Hand-over note: six-rotor survey drone

I visited an integrator that sets up camera drones for survey firms, each one for a single customer's quarry or building site. They want a battery-powered hexacopter from us, 50 a year, and will fit the customer's radios and sensors on their own bench.

What they need:

- It carries a 0.45 kg mirrorless camera with a 1/4-20 tripod thread. The picture stays steady from straight down to level while the aircraft leans 15° in wind.
- It hovers for 22 minutes with the camera on. They plan their charging around 760 W in hover. Their chargers take 22.2 V lithium packs with XT60 plugs; size and number are up to us.
- Full lift is 23 N at each rotor, for gusts.
- It weighs 8 kg at most, ready to fly, since one person carries it.
- It packs into a vehicle space of 1,000 × 500 mm, 600 mm high, without tools.
- Their other payloads clamp to a pair of 10 mm round rails at 155 mm centres. We must offer the same.
- It lands on rough ground. Allow for a 3 g touchdown taken nose first or tail first. Nothing on the camera mount may come within 80 mm of the ground at any camera angle.
- The pilot can stop all motors from the ground, and a helper can do so at the aircraft, even if the flight controller has hung.
- A payload fault must not take down the flight electronics.
- Leads get unplugged often on the bench, so none should fit a wrong socket.

It flies in dry weather only, over dusty sites.

On our side: we are a small-batch machine shop. We can't work carbon fibre, and 50 a year won't pay for moulds or press tools.

# The design

**What has to fit in the vehicle**

I start from the limits. At 8 kg each rotor holds 78.5 / 6 = 13.1 N in hover, so 23 N leaves a factor of 1.76. The rough landing is 8 × 9.81 × 3 = 235 N on two skid ends, 118 N each.

In a regular hexagon neighbouring rotors stand as far apart as they stand from the centre. Propellers of 380 mm (15 inch) with 25 mm between their tips give a 405 mm radius. The motor mounts reach 24 mm further, so the aircraft is 858 mm across the two side arms. With 18-inch propellers the same sum gives 1,012 mm, which is too wide.

The two side arms therefore lie along the 1,000 mm direction and can stay fixed. The other four spread the aircraft well past 500 mm fore and aft, so they fold.

Folding them downward is the obvious way. The rotor is 353 mm from its pivot and the arms are 364 mm above the ground, so the rotor's centre would hang 11 mm up and its mount would strike the floor. They swing in their own plane instead.

Swinging 60° would lay the tubes parallel, but the rotors would then stand only 45 mm apart sideways. The folded blades, 23 mm to each side of every hub, would cross. At 54° the spacing is 82 mm and the 59 mm hubs clear each other. Folded, the aircraft is 858 mm wide and 434 mm long over the skid caps.

**Holding a folding arm against thrust**

The arm is drawn 7075 tube, 25 × 0.8 mm. A folding arm turns on a post 52 mm from the centre and rests in a clip at 100 mm. Thrust bends it most at the clip: 23 N × 305 mm = 7.0 N m, over a section modulus of 357 mm³, is 20 MPa. Even tripled at a hole's edge that is 60 MPa, and 7075 stands about 160 MPa in fatigue, so strength is ample. I keep the diameter for stiffness, since a 20 mm tube of the same wall has half.

The clip takes 23 × 353 / 48 = 169 N upward, and the root presses down with 146 N. The hub has to carry that couple. One 4 mm plate would be simplest, but two 2 mm plates 32 mm apart weigh the same and, tied together by clamps and clips, are up to two hundred times stiffer in bending. They are 6061, routed from sheet, which also takes clinched nuts and studs.

The clips are routed from glass-filled nylon. Their rigid upper jaw backs onto the upper plate, and a sprung finger below holds the tube while a hand puts in a 4 mm ball-detent pin. That pin stands halfway along the swing, so the same hole locks the arm spread or folded. A printed nylon sleeve, bonded over the root, slides between the plates and has a land for the pin on each side.

At the tip a milled 6061 mount and cap clamp the tube. A 3 mm dowel sets the rotor upright and at its radius. The 40 A speed controller is tied beneath. The motor's three phase leads are soldered to it, and the direction checked, before the arm leaves the bench: on plugs, swapping two would reverse the motor.

The bought motor turns 370 rpm/V, so it gives 60 / (2π × 370) = 0.026 N m per ampere, or 0.54 N m at 21 A. I estimate 0.5 N m at full lift. Its shaft runs in two 4 × 9 × 4 mm bearings and drives the propeller directly. The blades hinge on shoulder screws and straighten as they spin.

**A camera in front, packs behind**

The two payload rails are 10 × 1 mm tube at 155 mm centres, hung from the lower plate in rubber grommets. The packs and the camera mount clamp to them. Two 8 Ah packs of 975 g sit 42 mm behind the centre, and balance the camera, whose axes cross 96 mm ahead.

A camera bolted straight to the rails would take whatever rotor vibration their grommets let through. I hang the mount on eight silicone balls rated 300 g. Its 0.9 kg puts a mean of about 113 g on each at rest. At 3 g the mean is 338 g, so two flanged catches take over after 3 mm of stretch.

Roll and tilt each have a hollow-shaft motor rated 0.15 N m. The camera's centre of mass lies on the tilt axis, so the motor meets little more than errors: 10 mm off balance costs 0.45 × 9.81 × 0.01 = 0.044 N m. For roll, even the whole 0.9 kg set 10 mm off costs 0.09 N m. The drop arm and the cradle are bent 5052 strip, laser cut, and a bent brace closes the drop arm into a triangle.

The legs are set by the camera. With the axes 182 mm up, the lowest corner stays about 92 mm off the ground, even with roll against its end stop. Each leg is one 25 mm strut leaning out 15° to a 16 × 0.8 mm skid. The landing load bends the skid at its tee by 118 N × 203 mm, which is about 175 MPa. The strut sees about 77 MPa at its bracket, or some 230 MPa at the edge of its cross bolt's hole. 7075 yields near 500 MPa.

**Power that can be taken away**

Both packs feed one heavy-copper board between the hub plates. Each arm has its own fuse and XT30 plug there. The gimbal has a 5 A fuse, which an arm put in its socket would blow, so its plug is a JST VH. The regulator has a 2 A fuse and a smaller JST plug. A shorted gimbal blows only its own fuse.

All six throttle signals pass a buffer on a separate stop board. A switch on the lid, or the receiver's own output, shuts it whatever the flight controller does. But the propeller tips reach 405 + 190 = 595 mm from the centre, and a hand on the lid's switch has to pass over them. The helper therefore carries a stop transmitter, whose own receiver sits under the cover and is wired to the stop board. Only its coded command shuts the buffer. A lost signal leaves the motors running, so the helper tries it before each take-off. Supply and throttle leads run inside the arm tubes, and each supply pair has a free loop in the hub to take up the fold.

The satellite receiver and its compass stand on a mast, away from those currents. Dowels keep the compass's heading, and a thumb screw lets the mast come out. The telemetry aerial has a TNC socket and the video aerial an SMA one, since two alike could be swapped.

**Building and servicing it**

Arms are built aside, each with mount, motor and controller. Studs, posts, power board and leg brackets go on the lower plate, then clamps, clips and arms, and the upper plate closes the hub. The arms plug in through its 76 mm opening. The gimbal and then the battery tray are offered up, and the rails slide through them from the nose. Legs, avionics, cover, mast, packs and propellers follow.

At this volume sheet parts are routed or laser cut, clamps milled, posts turned, and awkward plastic pieces printed in nylon powder, which needs no mould.

**Against the brief**

- Camera: met for travel; how steady the picture stays is to be tested in flight. Tilt runs from 25° past straight down to 20° above level, and roll ±35°. A 15° lean needs 15° past each end of the view, and 15° of roll. The tripod thread is met by a 1/4-20 screw, 5 mm deep in the camera.
- 22 minutes at 760 W: missed, on my estimate. Four fifths of 355 Wh is 284 Wh, which gives 22 minutes at 760 W. That belongs to my 6.2 kg budget. Adding up the aluminium pieces and wiring gives about 7.0 kg, some 910 W and just under 19 minutes. The miss stays open until the larger packs below are proved and the buyer has answered on power. Charging is met: both packs are 22.2 V with XT60 plugs.
- 23 N a rotor: to be tested on a thrust stand.
- 8 kg: to be weighed. The estimate is 7.0 kg as drawn, and 7.7 kg with the larger packs listed below, before the other additions there. Those and the customer's devices must share the last 0.3 kg, so their masses are to be added up.
- Packed size: met, 858 × 434 × 529 mm with the mast up and the pack leads tucked in. Pins and blades need no tools.
- Rails: met at 10 mm and 155 mm. Changing a payload means drawing both rails out forward, which also frees the battery tray, so it is a bench job. The packs' front stop is screwed to the battery tray. On the gimbal's plate it would come off with the gimbal, and another payload would have to bring its own.
- 3 g touchdown: met in skids and struts by the sums above. Brackets, tees and hub plates are to be drop-tested.
- 80 mm clearance: met, about 92 mm with roll against its end stop.
- Stopping the motors: drawn for the pilot, as the receiver's output, and for the helper, as the receiver of a hand-held transmitter meant for use outside the 595 mm that the blades sweep. Both are to be tested with the flight controller hung, and so is the transmitter's reach beside running motors. The lid's switch and the XT60 plugs at the tail are for still propellers only.
- Payload fault: met for a short in the gimbal's supply, by its own fuse. A fault that comes back along the control lead to the flight controller is to be tested. Missed for a customer's radio or sensor on the flight controller's 5 V, which has no fuse for each.
- Leads: met for the gimbal's supply, the soldered phase leads and the two aerials. At the regulator and stop boards each lead has a housing of its own, but whether a short JST PH or ZH plug enters a longer socket of its own series is to be tried; if it does, one of each such pair must change series. The six XT30 plugs are alike, but so are the arm supplies behind them. The sockets on the flight controller and gimbal controller are to be checked.
- Dry, dusty sites: dust is to be tested, since the motors are open.

Two hazards stay open. The packs have no fuse of their own, because a cut-out could stop all motors in the air. They have no diode yet either, so a full pack would drive a heavy current into an empty one, and they must be charged and flown as a pair. And full lift draws 6 × 21 = 126 A, or 63 A through each 60 A plug. Ask the buyer how long gusts last; unless the plug's maker allows 63 A for that time, each pack needs a second plug.

What follows is not in the model yet, and every item holds up its release:

1. Put an ideal diode and a fuse in the plus lead behind each battery socket, where the diode doesn't block charging, so that either pack can fail alone. The diode's heat and the fuse's rating have to be worked out for full lift, also on one pack.
2. Feed each customer device on 5 V through its own current limiter, and short each in turn as a test. The buyer has to say how many there are and what each draws.
3. Fit two 11 Ah packs, if they clear the roll arm and still balance the camera: at the same weight per ampere-hour they would give about 22 minutes at 7.7 kg, with nothing to spare, so the time is to be proved in flight. Ask the buyer whether the charging plan can take some 1,060 W in hover instead of 760 W.

design.py (build123d, millimetres) builds the pieces and their assembly, and ends with product, the parts list, where each made piece names the folder of its shop programs. Its other words: bodies: what moves as one, the first standing still; joins: how the copies of a body hold; joints: a tree, each at 0 in the pose drawn; stops: copies that meet at the end of a range; cables: drawn only; order: each copy with the way it comes from, and how far; show: about six seconds of the product at work; limbs: a latch, tab or flap that bends as part of its piece; yearly: how many are made in a year; spec: the ratings, loads, sizes and flows of such a product; drives: what moves each axis; tools: tool points with their payload; balances: it walks, flies, swims or balances. Part 1 of 4:

FILE: design.py
"""Folding survey hexacopter. +X is the nose, between the two orange motor mounts."""
import math

from build123d import *


LAMINATE = "phenolic laminate"
ALUMINIUM = "aluminium 6061-T6"
HARD_ALUMINIUM = "aluminium 7075-T6"
BENDING_ALUMINIUM = "aluminium 5052-H32"
FILLED_NYLON = "PA6-GF30"

# Screw holes
M2, M2_CLEAR = 2, 2.4
M25, M25_CLEAR, M25_CORE = 2.5, 2.9, 2.05
M3, M3_CLEAR, M3_CORE = 3, 3.4, 2.5
PRESS_NUT_HOLE = 4.2
LEAD_IN = 0.5
DOWEL_GRIP, DOWEL_PLAY = 0.02, 0.1  # a dowel is pressed into one piece and slides into the other
TAPPING_CLEAR, TAPPING_PILOT = 2.4, 1.7
TAP_ROOM = 2.5  # drilled below a blind thread

# Arms, numbered anticlockwise from the left front one
ARM_ANGLES = (30, 90, 150, 210, 270, 330)
FOLDS = {1: 1, 3: -1, 4: 1, 6: -1}  # folding arms, and the sense in which each swings
FOLD_ANGLE = 54  # leaves room for three folded propellers side by side
ROTOR_R, ARM_Z = 405, 364
TUBE_D, TUBE_WALL = 25, 0.8
TUBE_START, TUBE_L = 45, 333
PIVOT_R, PIVOT_HOLE = 52, 6.1
WIRE_HOLE_R, WIRE_HOLE_D = 312, 14  # passes the arm's plug

# Hub: quarters of the two rims, from the nose round to the left side
PLATE_T, HUB_GAP = 2, 32
FLOOR_Z = ARM_Z - HUB_GAP / 2
BELLY_Z = FLOOR_Z - PLATE_T
ROOF_Z = ARM_Z + HUB_GAP / 2
DECK_Z = ROOF_Z + PLATE_T
PLAIN_RIM = [(103, 22), (106, 30), (89, 56), (87, 63), (78, 64), (28, 99), (25, 106)]
EARED_RIM = [(103, 22), (106, 30), (85, 60), (87, 87), (78, 91), (56, 79), (28, 99), (25, 106)]
HUB_OPENING = 76  # the power board's plugs and nuts are reached through it
BELLY_HOLE = 15  # its grommet passes the gimbal's VH plug
POST_D, POST_THREAD, POST_DRILL, POST_EDGE = 6, 10.5, 13, 0.3
ROOT_CLAMP_Y, ROOT_BOLT_X = (61, 99), 20
ROOT_CLAMP_W, ROOT_CLAMP_T = 48, 6
CLAMP_GAP = 0.4  # each half stops this short of the tube's middle, so that the screws squeeze
CLIP_R, PARK_REACH, CLIP_T = 100, 58, 8
CLIP_BOLTS = (-17, -25)
FINGER_ROOT, FINGER_T, BARB = -12, 2.4, 0.8
SLEEVE_D, SLEEVE_X, SLEEVE_PAD = 30, (-9, 41), 11
# A lock pin stands half-way along its arm's swing, so that the one hole shuts the arm in its flight clip or in its parking clip
LOCK_REACH, LOCK_PIN_D, LOCK_PIN_L, LOCK_HOLE = 44, 4, 41, 4.2
LOCK_HEAD_D, LOCK_HEAD_H, LOCK_EYE_Z, LOCK_RING_LEAN = 5.5, 12, 9, 45
LAND_X, LAND_H, LAND_PLAY = (32, 40), 12, 0.15
PRINT_PLAY = 0.3
RUBBER_GRIP = 0.7  # rubber pieces are this much tight on their seats
PANEL_X, PANEL_T, PEG_Y, PEG_D = 97, 11, 10, 3
NOSE_CAMERA_X, NOSE_CAMERA_Z, NOSE_CAMERA_W, NOSE_CHEEK_T = 26, 18, 19, 2.5
SOCKET_Y = 11
XT60_W, XT60_H, XT60_L, XT60_PITCH, XT60_PIN, XT60_NOSE = 8.2, 15.8, 16, 7.2, 3.5, 7.5  # XT60 battery connector
XT60_PINS = [(0, -XT60_PITCH / 2), (0, XT60_PITCH / 2)]
SHRINK_D, SHRINK_L = 6.2, 16  # heat-shrink over the right plug's two leads
XT30_W, XT30_H, XT30_PITCH, XT30_PIN, XT30_TAIL = 5.2, 10.2, 5, 2, 1.6  # XT30 connector, 15 A steady and 30 A for a minute
XT30_BASE, XT30_NOSE, XT30_MATED = 7, 5.5, 16
XT30_PINS = [(0, XT30_PITCH / 2), (0, -XT30_PITCH / 2)]  # plus, minus

# Motor mount, about the point where the rotor axis crosses the tube's axis
MOUNT_X = (-65, -26)
MOUNT_HALF, MOUNT_H, RIB_HALF = 15, 14.5, 18
CLAMP_SCREWS = [(x, y) for x in (-61, -30) for y in (-MOUNT_HALF, MOUNT_HALF)]
CLAMP_THREAD, CLAMP_SEAT_D = 7, 5.5
MOUNT_DOWEL_X, MOUNT_DOWEL_D, MOUNT_DOWEL_L = -45, 3, 8  # sets the rotor upright and at its radius
MOUNT_WINDOW, MOUNT_WINDOW_PITCH = (20, 8), 15  # save weight between the tube and the speed controller
CAP_SHOULDER = 7.5
CAP_SLOTS, CAP_SLOT_W, CAP_SLOT_L = (-56, -49, -42, -35), 3, 19
SHELF_Z = (-9, -5)
SHELF_RIM = [(-18, RIB_HALF, 4), (-8, 23, 6), (6, 23, 6), (11, 21.5, 4), (20, 22.5, 3), (22, 15, 3), (20.5, 10, 4), (24, 4, 3)]
SHELF_WINDOW = 33
PLATE_SCREWS = [(x, side * y) for x, y in ((-21, 14.5), (17, 18.5)) for side in (-1, 1)]
MOTOR_Z = SHELF_Z[1] + PLATE_T
ESC_X, ESC_W, ESC_H = (-83, -13), 28, 12
TIE_X, TIE_W, TIE_T = -67.5, 2.5, 1

# Outrunner, 40 x 14 stator, from its mounting face: four M3 on a 25 circle, two M3 12 apart on the bell
MOTOR_D, MOTOR_H, MOTOR_PCD = 45, 33, 25
MOTOR_HOLES = [(MOTOR_PCD / 2 * math.cos(a), MOTOR_PCD / 2 * math.sin(a)) for a in map(math.radians, (45, 135, 225, 315))]
STATOR_D, STATOR_Z, SLOTS, POLES, AIR_GAP = 40, (10, 24), 24, 22, 0.4
SHAFT_D, BEARING_D, BEARING_W, BEARING_Z = 4, 9, 4, (2, 21)  # 684 bearings
PHASE_X = 13  # where the phase wires enter
HUB_SCREWS = [(0, -6), (0, 6)]

# Propeller
BLADE_PIVOT, SHOULDER_D, SHOULDER_HOLE = 23, 4, 4.1
YOKE_HALF, YOKE_END_R, YOKE_T = 10, 6.5, 2.5
PEDESTAL_D, PEDESTAL_H = 19, 4.5
ROOT_R, ROOT_T, WASHER_T = 6.5, 4, 0.8
YOKE_GAP = ROOT_T + 2 * WASHER_T
BRIDGE_W = 12
HUB_SEAT_D, HUB_SEAT_DEPTH = 6.2, 1.7
PIVOT_RECESS, PIVOT_RECESS_DEPTH, YOKE_EDGE = (9, 7.6), 0.4, 0.4
BLADE_SWING = (109.5, 112.5)  # back and forward, until the neck meets the hub
BLADE_TOE_IN = 4  # of a folded blade, toward its tube
BLADE_EDGE = 0.6  # land along both edges
# distance from the pivot, leading edge, trailing edge, pitch angle, thickness
NECK_ROWS = [(7, ROOT_R, -ROOT_R, 0, ROOT_T), (12, 7.5, -8, 6, 3.9), (17, 10.5, -13.5, 13, 3.7), (22, 13, -18, 17, 3.5), (27, 13.5, -19, 18, 3.4)]
WING_ROWS = NECK_ROWS[-1:] + [(62, 11.5, -16, 14, 2.9), (97, 9.8, -13, 10.5, 2.4), (132, 8.2, -10, 8, 1.9), (167, 6.7, -7, 6.5, 1.4)]
HUB_ANGLES = (142, 175, 47, 92, 36, 54)
BLADE_LAGS = ((-4, -7), (-3, 8), (5, 10), (9, 0), (11, 5), (-2, 3))

# Cover and what it carries
COVER_AF, COVER_H, COVER_WALL = 154, 36, 2
LID_Z = DECK_Z + COVER_H
TOP_Z = LID_Z + PLATE_T
LID_SCREW_R, LID_SCREW_ANGLES = 72.5, (0, 45, 135, 180, 225, 315)
COVER_FEET, FOOT_T = [(-84, 29, 180), (-84, -29, 180), (46, 73, 45), (46, -73, -45)], 3
SWITCHES, SWITCH_EAR = [(0, 58, 0), (-52, -33, -45)], 9.5
BUTTON_AT, BUTTON_D = (35, -27), 7
LEAD_SLOTS = [(25, -36), (2, -57)]
STANDOFF_AF, STANDOFF_THREAD = 5.5, 10
EYE_D, EYE_HOLE, EYE_HOLE_Z, EYE_TURN = 8, 5, 4.2, 55
RING_WIRE, RING_R = 1.6, (10.5, 7.5)
AERIAL_Z, AERIAL_D, AERIAL_WALL, AERIAL_L, AERIAL_SEAT, AERIAL_BOSS_L = 5, 6, 1.5, 52, 4.5, 9.5
HOLDER_T, HOLDER_SCREWS = 3, [(-10.5, 16), (10.5, 16), (0, 12.5)]
SMA_X, SMA_Z, SMA_D, SMA_HOLE = 12, 8, 6.35, 6.6  # SMA bulkhead socket of the video aerial, 1/4-36 UNS
TNC_Z, TNC_D, TNC_HOLE = 12, 11.11, 11.4  # TNC bulkhead socket of the telemetry aerial, 7/16-28 UNEF
GPS_HOLE_X, GPS_HOLE_Z, GPS_HOLE_D = -7, 10, 11  # passes the lead's 6-pin JST GH plug
MAST_D, MAST_L, MAST_FOOT_H, MAST_SOCKET = 4, 119, 38, 25
THUMB_Z = 18
SEAT_D, SEAT_H, SEAT_SOCKET, SEAT_FLANGE_T = 30, 13, 10, 2
MAST_FOOT_PROFILE = [(6, 0), (6, 22), (4.5, 24), (4.5, MAST_FOOT_H - 3), (3.2, MAST_FOOT_H)]
MAST_FOOT_THREAD, MAST_HOLE = 7, MAST_D + 0.1
SEAT_PROFILE = [(3.5, 0), (4, 0.5), (4, SEAT_H - 4), (6, SEAT_H - SEAT_FLANGE_T), (SEAT_D / 2, SEAT_H - SEAT_FLANGE_T), (SEAT_D / 2, SEAT_H)]
GPS_D, GPS_H, GPS_SEAM_Z, GPS_LEAD_Z, GPS_BOOT_L = 55, 12, 2.5, 4, 7
# The compass keeps its heading by a dowel in the foot, the thumb screw's dog point, a pin through the seat and two screws
FOOT_DOWEL, FOOT_DOWEL_D, FOOT_DOWEL_L, FOOT_DOWEL_DEPTH = (0, -4), 2, 6, 4.2
DOG_D, DOG_L, DOG_DEPTH, DOG_Z = 2, 1.5, 2.5, THUMB_Z - MAST_FOOT_H + MAST_SOCKET
SEAT_PIN_D, SEAT_PIN_L, SEAT_PIN_Z = 2, 8, 5
GPS_SCREWS, GPS_THREAD = [(-11, 0), (11, 0)], 5

# Under the cover and between the plates
TRAY_SIZE, TRAY_DAMPER, TRAY_GAP = (62, 90), (24, 38), 10
TRAY_Z = DECK_Z + TRAY_GAP
DAMPER_HOLE = 6.5
CONTROLLER_SIZE = (56, 40, 15)
RADIO_SIZE, RADIO_R = (16, 34, 10), 62.5
BOARD_T, BOARD_LIFT, BOARD_HOLE = 1.6, 4, 3.2
POWER_BOARD_D, POWER_HOLE_AT = 68, (11.5, 27.5)
GUARD_WALL = 1.2
ARM_SOCKET_R, ARM_SOCKET_ANGLES, SOCKET_HOLE = 18, (45, 90, 135, 225, 270, 315), 1.8
LOOP_TOP, LOOP_DROP = DECK_Z + 3.5, (34.5, -6)  # the free loop of each arm's supply pair, and where it comes down
PACK_PADS = {"plus": 5, "minus": -5}
PACK_PAD_Y, PACK_WIRE_HOLE = 4.5, 4.4
REGULATOR_X, REGULATOR_SIZE, REGULATOR_HOLES = 62, (24, 52), [(7, -21), (7, 21)]
STOP_X, STOP_SIZE, STOP_HOLES = -59, (30, 44), [(-11, -18), (-11, 18)]
# JST sockets: series, pins, the middle of the row and its direction. Each lead has a housing of its own, and only those at pack voltage are XH or VH.
JST_PITCH = {"VH": 3.96, "XH": 2.5, "PH": 2, "ZH": 1.5}
TAP_PLUG = ("XH", 2, (18.5, 0), -90)
GIMBAL_PLUG = ("VH", 2, (28.5, 0), -90)
REGULATOR_PLUGS = {"in": ("XH", 2, (-7.5, 4.5), -90), "controller": ("PH", 4, (-8, 15.5), -90), "video": ("PH", 3, (-8, -5.5), -90)}
STOP_PLUGS = {"in": ("PH", 8, (-11.5, 1), -90), "out": ("PH", 7, (12, 1), -90), "switch": ("PH", 2, (-3.5, -14), 0), "radio": ("ZH", 2, (4.5, -14), 0), "helper": ("ZH", 3, (0, 14), 0)}
SENSOR_X = -58
# Slack in the leads of the lid's switches and button, so that a hand reaches their plugs under the lifted lid
STOP_SLACK_Y, VIDEO_SLACK, BUTTON_SLACK = 31, [(-10, -9), (-10, 30)], [(-40, -52), (-40, -38), (-20, -38)]
PACK_VOLTS, MOTOR_PEAK_AMPS = 22.2, 21

# Legs
SKID_Y, SKID_Z, SKID_D, SKID_L = 185, 12, 16, 428
SKID_WALL = 0.8
LEG_LEAN = 15
LEG_Y = SKID_Y - (BELLY_Z - SKID_Z) * math.tan(math.radians(LEG_LEAN))
LEG_L = (BELLY_Z - SKID_Z) / math.cos(math.radians(LEG_LEAN))
SOCKET_D, SOCKET_DEPTHS, BRACKET_T = 31, (9, 36), 3
BRACKET_HALF, BRACKET_WING = 16, 38.5
BRACKET_POCKET, BRACKET_POCKET_Y, BRACKET_POCKET_DEPTH = (24, 16), -4, 6  # saves weight; the lower plate shuts it
PINCH_Y, PINCH_DEPTH, PINCH_SEAT_D, LUG_HALF, SLIT_W = 18.5, 30, 6, 6, 1.5
SAW_D, SAW_AT = 40, (29, 26)
STRUT_L = 326
STRUT_SEAT = TUBE_D + 0.05  # the anodised strut slides to the floor of bracket and tee, and the pinch screws take up the play
SOCKET_BOLT_DEPTH, TEE_BOLT_Z, BOLT_FLAT = 17, 17.5, 0.5  # cross bolts, which hold the skids parallel, and the flats under them
TEE_D, TEE_H, TEE_PINCH = 29, 38, (-19.5, 31)
TEE_FLOOR, TEE_SAW_AT, SKID_HOLE = LEG_L - SOCKET_DEPTHS[0] - STRUT_L, (-29.5, 29), SKID_D + 0.1
STRUT_HOLES = (TEE_BOLT_Z - TEE_FLOOR, STRUT_L + SOCKET_DEPTHS[0] - SOCKET_BOLT_DEPTH)
TEE_BARREL, TEE_LUG_HALF = 21, 5.5
CAP_D, CAP_L, CAP_END = 24, 26, 3
COLLAR_D, COLLAR_T = 24, 6

# Rails and packs
RAIL_Y, RAIL_Z, RAIL_D, RAIL_WALL, RAIL_X = 77.5, 326, 10, 1, (-67, 50)  # 155 mm payload rails
HANGER_X, HANGER_T, HANGER_BORE, HANGER_SCREW_Y, HANGER_FOOT, HANGER_THREAD = 46, 6, 13, (71, 77), 5, 7.5
TRAY_CLAMP_X, GIMBAL_CLAMP_X = (-62, -26), (24, 38)
RAIL_STOP_D, RAIL_STOP_T, RAIL_STOP_L = 15, 3, 14
RAIL_CLAMP_T, RAIL_CLAMP_SCREW, RAIL_CLAMP_TOP, RAIL_CLAMP_SOLE = 6, 9, 10, -6.8
RAIL_SEAT = RAIL_D + 0.1  # the anodised rail slides through its four clamps, and their screws take up the play
SHELF_PLATE_Z = RAIL_Z + RAIL_CLAMP_TOP
NUT_EDGE = 4.8  # from a clinch nut to the sheet's edge
PACK_SIZE, PACK_X, PACK_Y = (160, 48, 50), -42, 40
PACK_WRAP, PACK_BOOT, PACK_LEADS, PACK_LEAD_DROP = 22, (5, 15, 9), (18, 12, 3), 7  # taped ends; the boot; black, red and balance lead across the tail
PAD_T = 1
PACK_Z, PACK_NOSE, PACK_EDGE = SHELF_PLATE_Z - PAD_T, PACK_X + PACK_SIZE[0] / 2, PACK_Y + PACK_SIZE[1] / 2
PACK_STOP_T, PACK_STOP_H, PACK_STOP_TONGUE, PACK_STOP_LINING, PACK_STOP_SCREWS = 3, 10, 34, 20, [(8.5, -9), (8.5, 9)]
STRAP_X, STRAP_W, STRAP_T = (-45, -8), 20, 1.2  # the front one leaves the tray a land for the pack stop's screws
TRAY_WINDOW = (24, 28)  # saves weight under each strap; the pad covers it

# Gimbal: the point where roll and tilt cross
GIMBAL_X, GIMBAL_Z = 96, 182
GIMBAL_DAMPERS = [(x, side * y) for x, ys in ((54, (28, 50)), (108, (12, 35))) for y in ys for side in (1, -1)]  # either side of the hung mass
BALL_D, BALL_HOLE, BALL_LIP = 20, 9, 2
CATCHES, CATCH_D, CATCH_FLANGE_D, CATCH_FLANGE_T, CATCH_HOLE, CATCH_GAP = [(81, 36), (81, -36)], 6, 15, 2, 10, 3
DAMPER_GAP = 18
FLOAT_Z = SHELF_PLATE_Z - DAMPER_GAP - PLATE_T
CATCH_L = DAMPER_GAP + PLATE_T + CATCH_GAP + CATCH_FLANGE_T
SHEET_T, BEND_R = 3, 3
DROP_X, DROP_W, DROP_END = 44, 38, 92
DROP_SCREW_Y = 13
DROP_SCREWS = [(x, side * DROP_SCREW_Y) for x in (58, 86) for side in (-1, 1)]
GIMBAL_WAY_X, GIMBAL_WAY_D = 62, 8
GIMBAL_MOTOR_D, GIMBAL_MOTOR_H, HOLLOW_D = 46, 20, 8
ROLL_MOTOR_X, TILT_MOTOR_Y = DROP_X - GIMBAL_MOTOR_H, -80
BLOCK_W, BLOCK_T, BLOCK_SCREW, BLOCK_THREAD, BLOCK_WAY = 36, 7, 14, 7.5, 14
ROLL_RANGE, TILT_RANGE = (-35, 35), (-25, 110)  # tilt is 0 with the camera looking straight down
END_PIN_R, END_PIN_D, END_PIN_L = 26.5, 4, BLOCK_T + GIMBAL_MOTOR_H + SHEET_T  # meets the drop arm's edges or the cradle's ears 3 degrees past each range
EAR_W, EAR_R, EAR_ANGLES = 6, 29, (180 + TILT_RANGE[0] - 14, 180 + TILT_RANGE[1] + 14)
CAGE_POSTS = [(22, -77), (64, -117), (83, -117)]
CHEEK_R, CRADLE_W, CRADLE_END, CAMERA_BASE = 21, 30, 60, 28.5
CAMERA_SIZE, CAMERA_Y, CAMERA_BACK = (63, 110, 36), 39, 26  # the camera is set over to balance the roll arm
DROP_L, DROP_WINDOW_AT, DROP_WINDOW = FLOAT_Z - GIMBAL_Z, 92, (44, 14)
# The brace, measured up from the roll axis and forward from the drop arm's face
BRACE_T, BRACE_BEND_R, BRACE_ANGLE, BRACE_START, BRACE_RISE = 2, 2, 20, 35, 29
BRACE_TOP, BRACE_END = DROP_L - SHEET_T, DROP_END - DROP_X - SHEET_T
BRACE_KNEE = BRACE_TOP - BRACE_RISE / math.tan(math.radians(BRACE_ANGLE))
BRACE_SCREWS, BRACE_WINDOW_AT, BRACE_WINDOW = [(42, -DROP_SCREW_Y), (42, DROP_SCREW_Y)], 41, (30, 16)
CRADLE_L, CHEEK_Y = CAMERA_BASE + SHEET_T, TILT_MOTOR_Y + GIMBAL_MOTOR_H
TRIPOD_D, TRIPOD_SLOT = 6.35, (26, 6.6)  # 1/4-20 UNC

CENTRE = [(0, 0)]
ON_BASE = (Align.CENTER, Align.CENTER, Align.MIN)
ALONG_X, ALONG_Y = Plane.YZ, Plane.ZX


def polar(r, angle):
    return r * math.cos(math.radians(angle)), r * math.sin(math.radians(angle))


def corners(x, y):
    return [(x, y), (-x, y), (-x, -y), (x, -y)]


def both_sides(half):
    """A half outline and its mirror image across X."""
    return half + [(x, -y, *r) for x, y, *r in reversed(half)]


def all_round(front, rear):
    return both_sides(front + [(-x, y) for x, y in reversed(rear)])


def outline(points, radius=0):
    """A polygon with rounded corners; a third number is that corner's own radius."""
    with BuildSketch() as sketch:
        with BuildLine():
            Polyline([p[:2] for p in points], close=True)
        make_face()
        for x, y, *own in points:
            if r := own[0] if own else radius:
                fillet(sketch.vertices().sort_by_distance((x, y, 0))[0], r)
    face = sketch.face()
    return face if face.normal_at().Z > 0 else -face


def octagon(across_flats, radius):
    return outline([polar(across_flats / 2 / math.cos(math.pi / 8), 22.5 + 45 * k) for k in range(8)], radius)


def prism(sketch, z0, z1, plane=Plane.XY, mode=Mode.ADD):
    extrude(plane.offset(z0) * sketch, z1 - z0, dir=plane.z_dir, mode=mode)


def boss(d, z0, z1, at=CENTRE, plane=Plane.XY, mode=Mode.ADD):
    with Locations([plane.location * Pos(x, y, z0) for x, y in at]):
        Cylinder(d / 2, z1 - z0, align=ON_BASE, mode=mode)


def bore(d, z0, z1, at=CENTRE, plane=Plane.XY):
    boss(d, z0, z1, at, plane, Mode.SUBTRACT)


def block(xs, ys, zs, plane=Plane.XY, mode=Mode.ADD):
    with Locations(plane.location * Pos(xs[0], ys[0], zs[0])):
        Box(xs[1] - xs[0], ys[1] - ys[0], zs[1] - zs[0], align=Align.MIN, mode=mode)


def turned(profile, plane=Plane.XY, mode=Mode.ADD):
    """A profile of (radius, height) revolved about the plane's normal."""
    revolve(plane.location * Plane.XZ.location * outline(profile), Axis(plane.origin, plane.z_dir), mode=mode)


def blind_thread(d, core, thread, depth, mouth, inward):
    """A tapped hole with the drill's point below it."""
    turned([(0, 0), (d / 2, 0), (d / 2, thread), (core / 2, thread), (core / 2, depth - 0.3 * core), (0, depth)], Plane(mouth, z_dir=inward), Mode.SUBTRACT)


def drilled(d, depth, mouth, inward):
    """A blind hole, as deep as the drill's point goes."""
    turned([(0, 0), (d / 2, 0), (d / 2, depth - 0.3 * d), (0, depth)], Plane(mouth, z_dir=inward), Mode.SUBTRACT)


def lead_in(d, mouth, inward):
    """The countersink at a hole's mouth."""
    turned([(0, 0), (d / 2 + LEAD_IN, 0), (0, d / 2 + LEAD_IN)], Plane(mouth, z_dir=inward), Mode.SUBTRACT)


def span(size):
    return -size / 2, size / 2


def contacts(plug, board_x=0):
    """Where the pins of a JST socket stand, from pin 1 on."""
    series, count, (x, y), turn = plug
    steps = [polar((k - (count - 1) / 2) * JST_PITCH[series], turn) for k in range(count)]
    return [(board_x + x + dx, y + dy) for dx, dy in steps]


# Frames of the arms and legs, and the hole patterns that follow from them
ARMS = [Rot(0, 0, angle) * Pos(0, 0, ARM_Z) for angle in ARM_ANGLES]
TIPS = [arm * Pos(ROTOR_R, 0, 0) for arm in ARMS]
PIVOTS = [polar(PIVOT_R, angle) for angle in ARM_ANGLES]
HINGES = {n: ARMS[n - 1] * Pos(PIVOT_R, 0, 0) for n in FOLDS}
LOCKS = [tuple((HINGES[n] * Pos(polar(LOCK_REACH, sense * FOLD_ANGLE / 2))).position)[:2] for n, sense in FOLDS.items()]
CLIPS = [HINGES[n] * Rot(0, 0, sense * swing) * Pos(reach, 0, 0) * Rot(0, 0, sense * mouth) * Rot(90, 0, 0)
         for swing, reach, mouth in ((0, CLIP_R - PIVOT_R, 90), (FOLD_ANGLE, PARK_REACH, -90)) for n, sense in FOLDS.items()]
CLIP_HOLES = [tuple((clip * Pos(x, 0, 0)).position)[:2] for clip in CLIPS for x in CLIP_BOLTS]
RIM_STUDS = CLIP_HOLES[:8] + [(PANEL_X, 0), (-PANEL_X, 0)]
LEG_BOLTS = CLIP_HOLES[8:] + corners(ROOT_BOLT_X, ROOT_CLAMP_Y[1])
LID_POSTS = corners(ROOT_BOLT_X, ROOT_CLAMP_Y[0])
MAST_AT = (-ROOT_BOLT_X, ROOT_CLAMP_Y[1])
MAST_DOWEL = (MAST_AT[0] + FOOT_DOWEL[0], MAST_AT[1] + FOOT_DOWEL[1])
LID_SCREWS = [polar(LID_SCREW_R, angle) for angle in LID_SCREW_ANGLES]
SWITCH_SCREWS = [(x + polar(ear, turn)[0], y + polar(ear, turn)[1]) for x, y, turn in SWITCHES for ear in (-SWITCH_EAR, SWITCH_EAR)]
POWER_HOLES = corners(*POWER_HOLE_AT)
POWER_SOCKETS = [Rot(0, 0, angle) * Pos(ARM_SOCKET_R, 0, 0) for angle in ARM_SOCKET_ANGLES]
DECK_BOARD_BOLTS = [(centre + x, y) for centre, holes in ((REGULATOR_X, REGULATOR_HOLES), (STOP_X, STOP_HOLES)) for x, y in holes]
HANGER_SCREWS = [p for y in HANGER_SCREW_Y for p in corners(HANGER_X, y)]
RAIL_SCREWS = [(x, side * (RAIL_Y + RAIL_CLAMP_SCREW)) for x in TRAY_CLAMP_X + GIMBAL_CLAMP_X for side in (1, -1)]
BRACKET_HOLES = [(x, y - LEG_Y) for x, y in LEG_BOLTS if y > 0]
BLADE_PIVOTS = [(BLADE_PIVOT, 0), (-BLADE_PIVOT, 0)]
BLOCK_SCREWS = [p for s in (-BLOCK_SCREW, BLOCK_SCREW) for p in ((ROLL_MOTOR_X - BLOCK_T / 2, s), (GIMBAL_X + s, TILT_MOTOR_Y - BLOCK_T / 2))]
LEANING = Plane(Rot(LEG_LEAN, 0, 0))
BRACE_SLOPE = Plane(Pos(BRACE_KNEE, 0, 0) * Rot(0, -BRACE_ANGLE, 0))
AERIAL_WALL_PLANE = Plane((*polar(COVER_AF / 2, 225), 0), x_dir=(1, -1, 0), z_dir=(-1, -1, 0))


# Hub

def make_lower_plate():
    with BuildPart() as plate:
        prism(outline(all_round(EARED_RIM, PLAIN_RIM), 3), 0, PLATE_T)
        bore(BELLY_HOLE, 0, PLATE_T, [(GIMBAL_WAY_X, 0)])
        bore(LOCK_HOLE, 0, PLATE_T, LOCKS)
        bore(M3, 0, PLATE_T, RIM_STUDS + LID_POSTS)
        bore(M3_CLEAR, 0, PLATE_T, PIVOTS + LEG_BOLTS + POWER_HOLES + HANGER_SCREWS + corners(PANEL_X, PEG_Y))
    return plate.part


def make_upper_plate():
    with BuildPart() as plate:
        prism(outline(all_round(PLAIN_RIM, PLAIN_RIM), 3), 0, PLATE_T)
        bore(HUB_OPENING, 0, PLATE_T)
        bore(LOCK_HOLE, 0, PLATE_T, LOCKS)
        bore(M3_CLEAR, 0, PLATE_T, PIVOTS + RIM_STUDS + LEG_BOLTS + LID_POSTS + DECK_BOARD_BOLTS)
        bore(FOOT_DOWEL_D + DOWEL_PLAY, 0, PLATE_T, [MAST_DOWEL])
        bore(PRESS_NUT_HOLE, 0, PLATE_T, [foot[:2] for foot in COVER_FEET])
        bore(DAMPER_HOLE, 0, PLATE_T, corners(*TRAY_DAMPER))
    return plate.part


def make_hub_post():
    r = POST_D / 2
    with BuildPart() as post:
        turned([(0, 0), (r - POST_EDGE, 0), (r, POST_EDGE), (r, HUB_GAP - POST_EDGE), (r - POST_EDGE, HUB_GAP), (0, HUB_GAP)])
        blind_thread(M3, M3_CORE, POST_THREAD, POST_DRILL, (0, 0, 0), (0, 0, 1))
        blind_thread(M3, M3_CORE, POST_THREAD, POST_DRILL, (0, 0, HUB_GAP), (0, 0, -1))
    return post.part


def make_lid_post():
    """A spanner tightens it on its stud, with strong threadlocker; the lid's screw goes in dry."""
    with BuildPart() as post:
        with BuildSketch():
            RegularPolygon(STANDOFF_AF / 2, 6, major_radius=False)
        extrude(amount=COVER_H)
        bore(M3, 0, STANDOFF_THREAD)
        bore(M3, COVER_H - STANDOFF_THREAD, COVER_H)
    return post.part


def make_root_clamp():
    """Half of a split clamp; the tube runs along Z."""
    with BuildPart() as clamp:
        with BuildSketch(Plane.XY.offset(-ROOT_CLAMP_T / 2)):
            with Locations((0, CLAMP_GAP)):
                RectangleRounded(ROOT_CLAMP_W, HUB_GAP / 2 - CLAMP_GAP, 1, align=(Align.CENTER, Align.MIN))
            Circle(TUBE_D / 2, mode=Mode.SUBTRACT)
        extrude(amount=ROOT_CLAMP_T)
        bore(M3_CLEAR, 0, HUB_GAP / 2, [(0, -ROOT_BOLT_X), (0, ROOT_BOLT_X)], ALONG_Y)
        for x in (-ROOT_BOLT_X, ROOT_BOLT_X):
            lead_in(M3_CLEAR, (x, CLAMP_GAP, 0), (0, 1, 0))
            lead_in(M3_CLEAR, (x, HUB_GAP / 2, 0), (0, -1, 0))
    return clamp.part


def make_arm_clip():
    """The tube runs along Z and enters from +X. The rigid upper jaw takes the thrust; the lower one is a spring finger."""
    r, top, tail = TUBE_D / 2, HUB_GAP / 2, CLIP_BOLTS[1] - 4
    crest, sole = (math.sqrt(r ** 2 - (r - BARB) ** 2), BARB - r), -r - FINGER_T
    relief = polar(r, 220)
    with BuildPart() as clip:
        with BuildSketch(Plane.XY.offset(-CLIP_T / 2)):
            with BuildLine():
                Polyline(crest, (8, -r - 0.8), (8, sole + 0.5), (0, sole), (FINGER_ROOT, sole), (FINGER_ROOT - 2, -top), (tail, -top), (tail, top), (8, top), (8, r + 1), (5, r), (0, r))
                ThreePointArc((0, r), (-r, 0), relief)
                RadiusArc(relief, (relief[0], -r), -(r + relief[1]) / 2)
                Line((relief[0], -r), (0, -r))
                RadiusArc((0, -r), crest, -r)
            make_face()
        extrude(amount=CLIP_T, dir=(0, 0, 1))
        bore(M3_CLEAR, -top, top, [(0, x) for x in CLIP_BOLTS], ALONG_Y)
        for x in CLIP_BOLTS:
            lead_in(M3_CLEAR, (x, -top, 0), (0, 1, 0))
    return clip.part


def make_pivot_sleeve():
    """Bonded over the root of a folding arm. Its pads slide between the hub plates, the lock pin stands against one of its two lands, and its mouth is rounded for the wires."""
    (back, front), r, seat = SLEEVE_X, SLEEVE_D / 2, (TUBE_D + PRINT_PLAY) / 2
    stop, way = TUBE_START - PIVOT_R, TUBE_D / 2 - TUBE_WALL - 0.2
    land = polar(LOCK_REACH, FOLD_ANGLE / 2)[1] - LOCK_PIN_D / 2 - LAND_PLAY
    with BuildPart() as sleeve:
        turned([(way, back, 1.5), (r, back, 1.5), (r, front), (way, front)], ALONG_X)
        prism(outline(both_sides([(back + 2, SLEEVE_PAD / 2), (front - 1, SLEEVE_PAD / 2)]), 4), *span(HUB_GAP - PRINT_PLAY))
        prism(outline(corners(land, LAND_H / 2), 2), *LAND_X, ALONG_X)
        turned([(0, stop), (seat, stop), (seat, front - LEAD_IN), (seat + LEAD_IN, front), (0, front)], ALONG_X, Mode.SUBTRACT)
        bore(POST_D + PRINT_PLAY, *span(HUB_GAP))
    return sleeve.part


def make_lock_pin():
    """Pulled by its ring. Its sprung ball, below the lower plate, is left undrawn"""
    r, head = (LOCK_PIN_D - 0.04) / 2, LOCK_HEAD_D / 2
    with BuildPart() as pin:
        turned([(0, -LOCK_PIN_L), (r - 0.8, -LOCK_PIN_L), (r, 1.5 - LOCK_PIN_L), (r, 0), (head, 0), (head, LOCK_HEAD_H, 0.8), (0, LOCK_HEAD_H)])
        bore(RING_WIRE + 0.8, -head, head, [(LOCK_EYE_Z, 0)], ALONG_Y)
    return pin.part


def hub_filler(half_width):
    """A block that stands between the plates on one bolt and two pegs."""
    prism(outline(corners(PANEL_T / 2, half_width), 2), 0, HUB_GAP)
    boss(PEG_D, -PLATE_T, 0, [(0, -PEG_Y), (0, PEG_Y)])
    bore(M3_CLEAR, 0, HUB_GAP)


def keyed_outline(wide, high, key):
    """A connector's section; the minus pole lies at the end with the cut corners."""
    w, h = wide / 2, high / 2
    return outline([(w, h), (-w, h), (-w, key - h), (key - w, -h), (w - key, -h), (w, key - h)], 0.4 * key)


def xt60_outline(play=0):
    return keyed_outline(XT60_W + play, XT60_H + play, 2)


def xt30_outline(play=0):
    return keyed_outline(XT30_W + play, XT30_H + play, 1)


def make_socket_panel():
    with BuildPart() as panel:
        hub_filler(19)
        for y in (-SOCKET_Y, SOCKET_Y):
            prism(Pos(y, HUB_GAP / 2) * xt60_outline(PRINT_PLAY), *span(PANEL_T), ALONG_X, Mode.SUBTRACT)
    return panel.part


def make_nose_bracket():
    inner = NOSE_CAMERA_W / 2
    cheek = outline([(0, 8), (NOSE_CAMERA_X + 5, NOSE_CAMERA_Z - 5, 4), (NOSE_CAMERA_X + 5, NOSE_CAMERA_Z + 5, 4), (0, HUB_GAP - 2)])
    with BuildPart() as bracket:
        hub_filler(inner + 5)
        prism(cheek, inner, inner + NOSE_CHEEK_T, Plane.XZ)
        prism(cheek, -inner - NOSE_CHEEK_T, -inner, Plane.XZ)
        bore(M2_CLEAR, -20, 20, [(NOSE_CAMERA_X, NOSE_CAMERA_Z)], Plane.XZ)
        bore(5, *span(PANEL_T), [(-6.5, NOSE_CAMERA_Z)], ALONG_X)  # cable way
    return bracket.part


# Arms

def tube(d, wall, length):
    with BuildPart() as pipe:
        boss(d, 0, length)
        bore(d - 2 * wall, 0, length)
    return pipe.part


def make_arm_tube():
    with BuildPart() as arm:
        boss(TUBE_D, 0, TUBE_L, plane=ALONG_X)
        bore(TUBE_D - 2 * TUBE_WALL, 0, TUBE_L, plane=ALONG_X)
        bore(PIVOT_HOLE, -TUBE_D, TUBE_D, [(PIVOT_R - TUBE_START, 0)])
        bore(WIRE_HOLE_D, -TUBE_D, 0, [(WIRE_HOLE_R - TUBE_START, 0)])
        bore(MOUNT_DOWEL_D + DOWEL_PLAY, -TUBE_D, 0, [(ROTOR_R + MOUNT_DOWEL_X - TUBE_START, 0)])
    return arm.part


def make_arm_grommet():
    """As it sits, curved to the tube's wall."""
    with BuildPart() as eyelet:
        boss(WIRE_HOLE_D + 3, -TUBE_D, 0)
        boss(TUBE_D + 2, *span(TUBE_D), plane=ALONG_X, mode=Mode.INTERSECT)
        bore(TUBE_D - 2 * TUBE_WALL - 2, *span(TUBE_D), plane=ALONG_X)
        add(Pos(TUBE_START - WIRE_HOLE_R, 0, 0) * make_arm_tube(), mode=Mode.SUBTRACT)
        bore(WIRE_HOLE_D - 2, -TUBE_D, 0)
    return eyelet.part


def clamp_flank():
    """One side of the motor clamp in plan, with a rib at each screw."""
    back, front = MOUNT_X
    return [(back, RIB_HALF, 3), (back + 7.5, RIB_HALF, 3), (back + 11, MOUNT_HALF, 3.5), (front - 11, MOUNT_HALF, 3.5), (front - 7.5, RIB_HALF, 3)]


def mount_outline():
    return outline(both_sides(clamp_flank() + SHELF_RIM))


def cap_outline():
    return outline(both_sides(clamp_flank() + [(MOUNT_X[1], RIB_HALF, 3)]))


def mount_windows():
    with BuildSketch() as sketch:
        with Locations([(MOUNT_DOWEL_X + x, 0) for x in span(MOUNT_WINDOW_PITCH)]):
            SlotOverall(*MOUNT_WINDOW, rotation=90)
    return sketch.faces()


def make_motor_mount():
    with BuildPart() as mount:
        prism(mount_outline(), -MOUNT_H, -CLAMP_GAP)
        block((MOUNT_X[1], MOTOR_D), span(2 * MOTOR_D), (SHELF_Z[1], 0), mode=Mode.SUBTRACT)
        block((MOUNT_X[1], MOTOR_D), span(2 * MOTOR_D), (-MOUNT_H, SHELF_Z[0]), mode=Mode.SUBTRACT)
        bore(TUBE_D, MOUNT_X[0], 0, plane=ALONG_X)
        for window in mount_windows():
            prism(window, -MOUNT_H, 0, mode=Mode.SUBTRACT)
        bore(SHELF_WINDOW, *SHELF_Z)
        bore(M25, *SHELF_Z, PLATE_SCREWS)
        bore(MOUNT_DOWEL_D - DOWEL_GRIP, -MOUNT_H, 0, [(MOUNT_DOWEL_X, 0)])
        for x, y in CLAMP_SCREWS:
            blind_thread(M25, M25_CORE, CLAMP_THREAD, CLAMP_THREAD + TAP_ROOM, (x, y, -CLAMP_GAP), (0, 0, -1))
    return mount.part


def make_clamp_cap():
    crown = MOUNT_HALF - (MOUNT_H - CAP_SHOULDER)
    half = [(RIB_HALF + 1, 0), (RIB_HALF + 1, CAP_SHOULDER), (MOUNT_HALF, CAP_SHOULDER), (crown, MOUNT_H)]
    with BuildPart() as cap:
        prism(cap_outline(), CLAMP_GAP, MOUNT_H)
        prism(outline(half + [(-y, z) for y, z in reversed(half)]), *MOUNT_X, ALONG_X, Mode.INTERSECT)
        bore(TUBE_D, *MOUNT_X, plane=ALONG_X)
        with BuildSketch():
            with Locations([(x, 0) for x in CAP_SLOTS]):
                SlotOverall(CAP_SLOT_L, CAP_SLOT_W, rotation=90)
        extrude(amount=MOUNT_H, mode=Mode.SUBTRACT)
        bore(M25_CLEAR, 0, MOUNT_H, CLAMP_SCREWS)
        bore(CLAMP_SEAT_D, CAP_SHOULDER, MOUNT_H, CLAMP_SCREWS)
    return cap.part


def phase_slot(room=0):
    return Pos(PHASE_X, 0) * outline(corners(2.2 + room, 4.5 + room), 2 + room)


def make_motor_plate():
    """Its slot is wider than the motor's own, which holds the phase wires clear of its edge."""
    with BuildPart() as plate:
        prism(outline(both_sides([(MOUNT_X[1], RIB_HALF, 3)] + SHELF_RIM)), 0, PLATE_T)
        bore(M25_CLEAR, 0, PLATE_T, PLATE_SCREWS)
        bore(M3_CLEAR, 0, PLATE_T, MOTOR_HOLES)
        bore(BEARING_D + 1, 0, PLATE_T)
        prism(phase_slot(1.6), 0, PLATE_T, mode=Mode.SUBTRACT)
    return plate.part


def make_motor_base():
    r, seat, (low, high) = MOTOR_D / 2, BEARING_D / 2, BEARING_Z
    with BuildPart() as base:
        turned([(seat, 0), (16, 0), (16, 2), (r, 5), (r, 8), (r - 1.5, 8), (r - 1.5, 6), (16, 5), (6.5, 5), (6.5, high + BEARING_W), (seat, high + BEARING_W),
                (seat, high), (seat - 1, high), (seat - 1, low + BEARING_W), (seat, low + BEARING_W)])
        bore(M3, 0, 5, MOTOR_HOLES)
        bore(6, 0, 8, [polar(17, angle) for angle in (90, 180, 270)])  # air inlets
        prism(phase_slot(), 0, 8, mode=Mode.SUBTRACT)
    return base.part


def make_motor_stator():
    with BuildPart() as stator:
        with BuildSketch(Plane.XY.offset(STATOR_Z[0])):
            Circle(12)
            with PolarLocations(15.5, SLOTS):
                Rectangle(8, 1.6)
            with PolarLocations(STATOR_D / 2 - 0.6, SLOTS):
                Rectangle(1, 4)
            Circle(6.5, mode=Mode.SUBTRACT)
        extrude(amount=STATOR_Z[1] - STATOR_Z[0])
    return stator.part


def make_motor_winding():
    low, high = STATOR_Z
    with BuildPart() as winding:
        with Locations((0, 0, (low + high) / 2)), PolarLocations(16, SLOTS):
            Box(5.6, 3.2, high - low + 4)
            Box(5.6, 1.6, high - low, mode=Mode.SUBTRACT)
        turned([(12.5, low - 3), (14.5, low - 3), (14.5, low - 1), (12.5, low - 1)])
    return winding.part


def make_motor_bearing():
    return tube(BEARING_D, (BEARING_D - SHAFT_D) / 2, BEARING_W)


def make_motor_ring():
    """The steel ring with its magnets."""
    low, high = STATOR_Z
    with BuildPart() as ring:
        boss(MOTOR_D, low - 1, high + 1)
        bore(MOTOR_D - 1.8, low - 1, high + 1)
        with Locations((0, 0, low)), PolarLocations(STATOR_D / 2 + AIR_GAP, POLES):
            Box(1.4, 4.5, high - low, align=(Align.MIN, Align.CENTER, Align.MIN))
    return ring.part


def make_motor_bell():
    r, rim = MOTOR_D / 2, STATOR_Z[1] + 1
    window = outline(both_sides([(10.5, 1.5), (20, 6.5)]), 1)
    with BuildPart() as bell:
        turned([(SHAFT_D / 2, rim), (2.8, rim), (2.8, rim + 2), (r - 2, rim + 2), (r - 1, rim), (r, rim), (r, rim + 2.5), (r - 1, rim + 3.5),
                (PEDESTAL_D / 2, MOTOR_H - 1.5), (PEDESTAL_D / 2, MOTOR_H), (SHAFT_D / 2, MOTOR_H)])
        for angle in range(0, 360, 60):
            prism(Rot(0, 0, angle) * window, rim, MOTOR_H, mode=Mode.SUBTRACT)
        bore(M3, rim, MOTOR_H, HUB_SCREWS)
        bore(2, rim + 2.5, MOTOR_H, [polar(r - 3.5, angle) for angle in range(30, 360, 60)])  # balancing holes
    return bell.part


def make_motor_shaft():
    """With its circlip; the upper end is the propeller's pilot."""
    with BuildPart() as shaft:
        boss(SHAFT_D - 0.04, 0.5, MOTOR_H + 4)
        boss(5.6, BEARING_Z[0] - 0.7, BEARING_Z[0] - 0.1)
    return shaft.part


def make_speed_controller():
    """The motor's leads are soldered to it under its sleeve"""
    with BuildPart() as controller:
        (back, front), sole = ESC_X, -MOUNT_H - ESC_H
        prism(outline([(back, -MOUNT_H), (back, sole + 3.5), (back + 9, sole), (front - 9, sole), (front, sole + 3.5), (front, -MOUNT_H)], 3.5), *span(ESC_W), Plane.XZ)
        faces = controller.faces().sort_by(Axis.Y)
        fillet(faces[0].edges() + faces[-1].edges(), 3)
    return controller.part


def make_cable_tie():
    side, sole = ESC_W / 2, -MOUNT_H - ESC_H

    def loop(out):
        r = TUBE_D / 2 + out
        return outline([(side + out, sole - out, 3 + out), (side + out, r, r), (-side - out, r, r), (-side - out, sole - out, 3 + out)])

    with BuildPart() as tie:
        prism(loop(TIE_T), *span(TIE_W), ALONG_X)
        block(span(TIE_W + 2), (side, side + 4), (sole + 4, sole + 8.5))
        prism(loop(0), *span(TIE_W), ALONG_X, Mode.SUBTRACT)
    return tie.part


# Propellers

def yoke_outline():
    end = BLADE_PIVOT + YOKE_END_R
    return outline(both_sides([(end, YOKE_END_R, YOKE_END_R), (12, YOKE_HALF, 30), (-12, YOKE_HALF, 30), (-end, YOKE_END_R, YOKE_END_R)]))


def yoke_windows():
    return [outline(both_sides([(side * 9.8, 6.5), (side * 17.5, 5.5)]), 2) for side in (1, -1)]


def bridge_outline():
    return outline(corners(BRIDGE_W / 2, YOKE_HALF), 2)


def pivot_recesses():
    return [Pos(x, y) * outline(corners(PIVOT_RECESS[0] / 2, PIVOT_RECESS[1] / 2), 3.7) for x, y in BLADE_PIVOTS]


def yoke_plate(plate):
    prism(yoke_outline(), 0, YOKE_T)
    for window in yoke_windows():
        prism(window, 0, YOKE_T, mode=Mode.SUBTRACT)
    chamfer(plate.edges().group_by(Axis.Z)[-1], YOKE_EDGE)
    bore(SHOULDER_HOLE, -YOKE_GAP, YOKE_T, BLADE_PIVOTS + CENTRE)
    bore(M3_CLEAR, -YOKE_GAP, YOKE_T, HUB_SCREWS)


def make_propeller_yoke():
    with BuildPart() as yoke:
        boss(PEDESTAL_D, -PEDESTAL_H, 0)
        yoke_plate(yoke)
    return yoke.part


def make_propeller_bridge():
    with BuildPart() as bridge:
        prism(bridge_outline(), -YOKE_GAP, 0)
        yoke_plate(bridge)
        bore(HUB_SEAT_D, YOKE_T - HUB_SEAT_DEPTH, YOKE_T, HUB_SCREWS)
        for recess in pivot_recesses():
            prism(recess, YOKE_T - PIVOT_RECESS_DEPTH, YOKE_T, mode=Mode.SUBTRACT)
    return bridge.part


def blade_lines(rows, hand):
    """For each station along the blade, from leading to trailing edge: points of the mean line, each with its half thickness."""
    steps = (0, 0.06, 0.18, 0.36, 0.58, 0.8, 1)
    lines = []
    for x, lead, trail, pitch, thick in rows:
        chord, slope = lead - trail, math.tan(math.radians(pitch))
        blend = min((x - NECK_ROWS[0][0]) / (NECK_ROWS[-1][0] - NECK_ROWS[0][0]), 1)
        land = thick + (BLADE_EDGE - thick) * math.sin(blend * math.pi / 2)
        line = []
        for s in steps:
            y = lead - s * chord
            camber, fullness = blend * 0.14 * chord * s * (1 - s), 2.6 * math.sqrt(s) * (1 - s)
            line.append((Vector(x, hand * y, y * slope + camber), (land + (thick - land) * fullness) / 2))
        lines.append(line)
    return lines


def aerofoil(line):
    upper, lower = ([p + (0, 0, side * half) for p, half in line] for side in (1, -1))
    knots = [abs((p.Y - upper[0].Y) / (upper[-1].Y - upper[0].Y)) for p in upper]
    return Face(Wire([Edge.make_spline(upper, parameters=knots), Edge.make_line(upper[-1], lower[-1]), Edge.make_spline(lower, parameters=knots), Edge.make_line(lower[0], upper[0])]))

def blade(hand):
    """15 x 5.2 inch folding blade about its pivot; hand 1 turns anticlockwise seen from above."""
    with BuildPart() as wing:
        for rows in (NECK_ROWS, WING_ROWS):
            loft([aerofoil(line) for line in blade_lines(rows, hand)])
        block((0, NECK_ROWS[0][0]), span(2 * ROOT_R), span(ROOT_T))
        boss(2 * ROOT_R, *span(ROOT_T))
        bore(SHOULDER_D + 0.2, *span(ROOT_T))
    return wing.part


def make_anticlockwise_blade():
    return blade(1)


def make_clockwise_blade():
    return blade(-1)


# Cover, aerials and mast

def make_cover_wall():
    with BuildPart() as wall:
        prism(octagon(COVER_AF, 3), 0, COVER_H)
        for x, y, turn in COVER_FEET:
            prism(Pos(x, y) * Rot(0, 0, turn) * outline(both_sides([(-12, 5), (5, 5, 4.5)])), 0, FOOT_T)
        prism(octagon(COVER_AF - 2 * COVER_WALL, 1), 0, COVER_H, mode=Mode.SUBTRACT)
        for angle in LID_SCREW_ANGLES:
            prism(Rot(0, 0, angle) * outline(both_sides([(LID_SCREW_R - 4, 4, 3.5), (COVER_AF / 2 - 1, 4)])), COVER_H - 8, COVER_H)
        bore(M25 + 1, COVER_H - 5.5, COVER_H, LID_SCREWS)
        bore(M3_CLEAR, 0, FOOT_T, [foot[:2] for foot in COVER_FEET])
        boss(5, -7, -1, HOLDER_SCREWS, AERIAL_WALL_PLANE)
        bore(TAPPING_PILOT, -7, 0, HOLDER_SCREWS, AERIAL_WALL_PLANE)
        bore(5, -COVER_WALL, 0, [(0, AERIAL_Z)], AERIAL_WALL_PLANE)
        bore(SMA_HOLE, 0, COVER_AF, [(SMA_X, SMA_Z)], Plane.XZ)
        bore(TNC_HOLE, -COVER_AF, 0, [(SMA_X, TNC_Z)], Plane.XZ)
        bore(GPS_HOLE_D, -COVER_AF, 0, [(GPS_HOLE_X, GPS_HOLE_Z)], Plane.XZ)
    return wall.part


def make_lid():
    with BuildPart() as lid:
        prism(octagon(COVER_AF, 3), 0, PLATE_T)
        with BuildSketch():
            with Locations([Location((x, y), turn) for x, y, turn in SWITCHES]):
                RectangleRounded(9, 5, 1.6)
            with Locations(LEAD_SLOTS):
                SlotOverall(9, 5, rotation=-45)
        extrude(amount=PLATE_T, mode=Mode.SUBTRACT)
        bore(M25_CLEAR, 0, PLATE_T, LID_SCREWS)
        bore(M3_CLEAR, 0, PLATE_T, LID_POSTS + CENTRE)
        bore(M2_CLEAR, 0, PLATE_T, SWITCH_SCREWS)
        bore(BUTTON_D, 0, PLATE_T, [BUTTON_AT])
    return lid.part


def ring(radius):
    with BuildPart() as hoop:
        Torus(radius, RING_WIRE / 2)
    return hoop.part


def make_large_ring():
    return ring(RING_R[0])


def make_small_ring():
    return ring(RING_R[1])


AERIAL_AXES = [Pos(0, AERIAL_Z, HOLDER_T) * Rot(0, side * 45, 0) for side in (1, -1)]


def make_aerial_holder():
    """Z points away from the cover's wall and Y up."""
    with BuildPart() as holder:
        prism(outline([(14, 0.5), (14, 20), (-14, 20), (-14, 0.5)], 3), 0, HOLDER_T)
        for axis in AERIAL_AXES:
            boss(AERIAL_D + 2.4, 1, AERIAL_BOSS_L, plane=Plane(axis))
        for axis in AERIAL_AXES:
            bore(AERIAL_D + PRINT_PLAY, AERIAL_SEAT, AERIAL_BOSS_L, plane=Plane(axis))
            bore(3.6, 0, AERIAL_SEAT, plane=Plane(axis))
        bore(5, 0, HOLDER_T + 1.5, [(0, AERIAL_Z)])
        bore(TAPPING_CLEAR, 0, HOLDER_T, HOLDER_SCREWS)
    return holder.part


def make_aerial_tube():
    return tube(AERIAL_D, AERIAL_WALL, AERIAL_L)


def make_mast_foot():
    """Its dowel keeps it from turning while a clamp bolt, with threadlocker, is screwed up into it."""
    with BuildPart() as foot:
        turned([(0, 0)] + MAST_FOOT_PROFILE + [(0, MAST_FOOT_H)])
        blind_thread(M3, M3_CORE, MAST_FOOT_THREAD, MAST_FOOT_THREAD + TAP_ROOM, (0, 0, 0), (0, 0, 1))
        bore(MAST_HOLE, MAST_FOOT_H - MAST_SOCKET, MAST_FOOT_H)
        bore(M3, -7, 0, [(0, THUMB_Z)], ALONG_X)
        drilled(FOOT_DOWEL_D - DOWEL_GRIP, FOOT_DOWEL_DEPTH + TAP_ROOM, (*FOOT_DOWEL, 0), (0, 0, 1))
    return foot.part


def make_mast():
    with BuildPart() as mast:
        boss(MAST_D, 0, MAST_L)
        drilled(DOG_D + DOWEL_PLAY, DOG_DEPTH, (-MAST_D / 2, 0, DOG_Z), (1, 0, 0))
        bore(SEAT_PIN_D, *span(MAST_D), [(0, MAST_L - SEAT_SOCKET + SEAT_PIN_Z)], ALONG_X)
    return mast.part


def make_antenna_seat():
    with BuildPart() as seat:
        turned([(0, 0)] + SEAT_PROFILE + [(0, SEAT_H)])
        bore(MAST_HOLE, 0, SEAT_SOCKET)
        bore(SEAT_PIN_D - DOWEL_GRIP, *span(SEAT_D), [(0, SEAT_PIN_Z)], ALONG_X)
        bore(M25_CLEAR, 0, SEAT_H, GPS_SCREWS)
    return seat.part


def make_avionics_tray():
    with BuildPart() as tray:
        with BuildSketch():
            RectangleRounded(*TRAY_SIZE, 8)
        extrude(amount=PLATE_T)
        prism(octagon(24, 3), 0, PLATE_T, mode=Mode.SUBTRACT)
        bore(DAMPER_HOLE, 0, PLATE_T, corners(*TRAY_DAMPER))
    return tray.part


def make_power_board():
    with BuildPart() as board:
        boss(POWER_BOARD_D, 0, BOARD_T)
        bore(BOARD_HOLE, 0, BOARD_T, POWER_HOLES)
        bore(PACK_WIRE_HOLE, 0, BOARD_T, both_sides([(x, PACK_PAD_Y) for x in PACK_PADS.values()]))
        bore(SOCKET_HOLE, 0, BOARD_T, [spot(socket, *pin, 0)[:2] for socket in POWER_SOCKETS for pin in XT30_PINS])
    return board.part


def make_board_guard():
    """Carries the power board, and shuts in the solder joints on its underside."""
    inside = POWER_BOARD_D + 2 * PRINT_PLAY
    with BuildPart() as guard:
        boss(inside + 2 * GUARD_WALL, 0, BOARD_LIFT + BOARD_T)
        bore(inside, GUARD_WALL, BOARD_LIFT + BOARD_T)
        boss(7, 0, BOARD_LIFT, POWER_HOLES)
        bore(M3_CLEAR, 0, BOARD_LIFT, POWER_HOLES)
    return guard.part


def deck_board(size, holes):
    with BuildPart() as board:
        Box(*size, BOARD_T, align=ON_BASE)
        bore(BOARD_HOLE, 0, BOARD_T, holes)
    return board.part


def make_regulator_board():
    return deck_board(REGULATOR_SIZE, REGULATOR_HOLES)


def make_stop_board():
    return deck_board(STOP_SIZE, STOP_HOLES)


# Legs

def bracket_outline():
    half = [(BRACKET_WING, -15), (BRACKET_WING, -6), (24, 8), (BRACKET_HALF, 8, 3.5), (BRACKET_HALF, 16), (8, 28)]
    return outline(half + [(-x, y, *r) for x, y, *r in reversed(half)], 3)


def bracket_pocket():
    return Pos(0, BRACKET_POCKET_Y) * outline(corners(BRACKET_POCKET[0] / 2, BRACKET_POCKET[1] / 2), 4)


def lugged_ring(d, lug_half, lug_end, corner=4.5):
    """A strut's socket in plan, with a flat on each side for the cross bolt and the pinch screw's lug toward +Y."""
    with BuildSketch() as sketch:
        Circle(d / 2)
        Rectangle(d - 2 * BOLT_FLAT, d + 1, mode=Mode.INTERSECT)
        RectangleRounded(2 * lug_half, lug_end, 1, align=(Align.CENTER, Align.MIN))
        fillet(sketch.vertices().filter_by(lambda v: 10 < v.Y < d / 2), corner)
    return sketch.face()


def socket_outline():
    return lugged_ring(SOCKET_D, LUG_HALF, PINCH_Y + 4)


def make_leg_bracket():
    """About the point where the strut's axis meets the lower plate; +Y is outboard."""
    root, mouth = SOCKET_DEPTHS
    across = Plane(LEANING.location * ALONG_X.location)
    r, pinch = STRUT_SEAT / 2, [(PINCH_Y, -PINCH_DEPTH)]
    with BuildPart() as bracket:
        prism(bracket_outline(), -2 * root, 0)
        block(span(100), span(100), (-mouth, -root), LEANING, Mode.SUBTRACT)
        for xs in ((BRACKET_HALF, 50), (-50, -BRACKET_HALF)):
            block(xs, span(100), (-mouth, -BRACKET_T), mode=Mode.SUBTRACT)
        prism(socket_outline(), -mouth, -root, LEANING)
        turned([(0, -root), (r, -root), (r, LEAD_IN - mouth), (r + LEAD_IN, -mouth), (0, -mouth)], LEANING, Mode.SUBTRACT)
        prism(bracket_pocket(), -BRACKET_POCKET_DEPTH, 0, mode=Mode.SUBTRACT)
        bore(M3_CLEAR, -BRACKET_T, 0, BRACKET_HOLES)
        bore(SAW_D, *span(SLIT_W), [(SAW_AT[0], -SAW_AT[1])], across)
        bore(M3, -2 * LUG_HALF, 0, pinch, across)
        bore(M3_CLEAR, 0, 2 * LUG_HALF, pinch, across)
        bore(PINCH_SEAT_D, LUG_HALF, 2 * LUG_HALF, pinch, across)
        bore(M3_CLEAR, *span(SOCKET_D), [(0, -SOCKET_BOLT_DEPTH)], across)
    return bracket.part


def make_strut():
    with BuildPart() as strut:
        boss(TUBE_D, 0, STRUT_L)
        bore(TUBE_D - 2 * TUBE_WALL, 0, STRUT_L)
        bore(M3_CLEAR, *span(TUBE_D), [(0, z) for z in STRUT_HOLES], ALONG_X)
    return strut.part


def make_skid():
    with BuildPart() as skid:
        boss(SKID_D, *span(SKID_L), plane=ALONG_X)
        bore(SKID_D - 2 * SKID_WALL, *span(SKID_L), plane=ALONG_X)
        bore(M3_CLEAR, -SKID_D, SKID_D, plane=ALONG_Y)
    return skid.part


def tee_plan(corner=4.5):
    return Rot(0, 0, 180) * lugged_ring(TEE_D, TEE_LUG_HALF, 4.5 - TEE_PINCH[0], corner)


def tee_side():
    half = TEE_BARREL / 2
    side = [(half, -half, 7), (half, 4, 9), (25, 30), (25, TEE_H + 1)]
    return outline(side + [(-y, z, *fillet_r) for y, z, *fillet_r in reversed(side)])
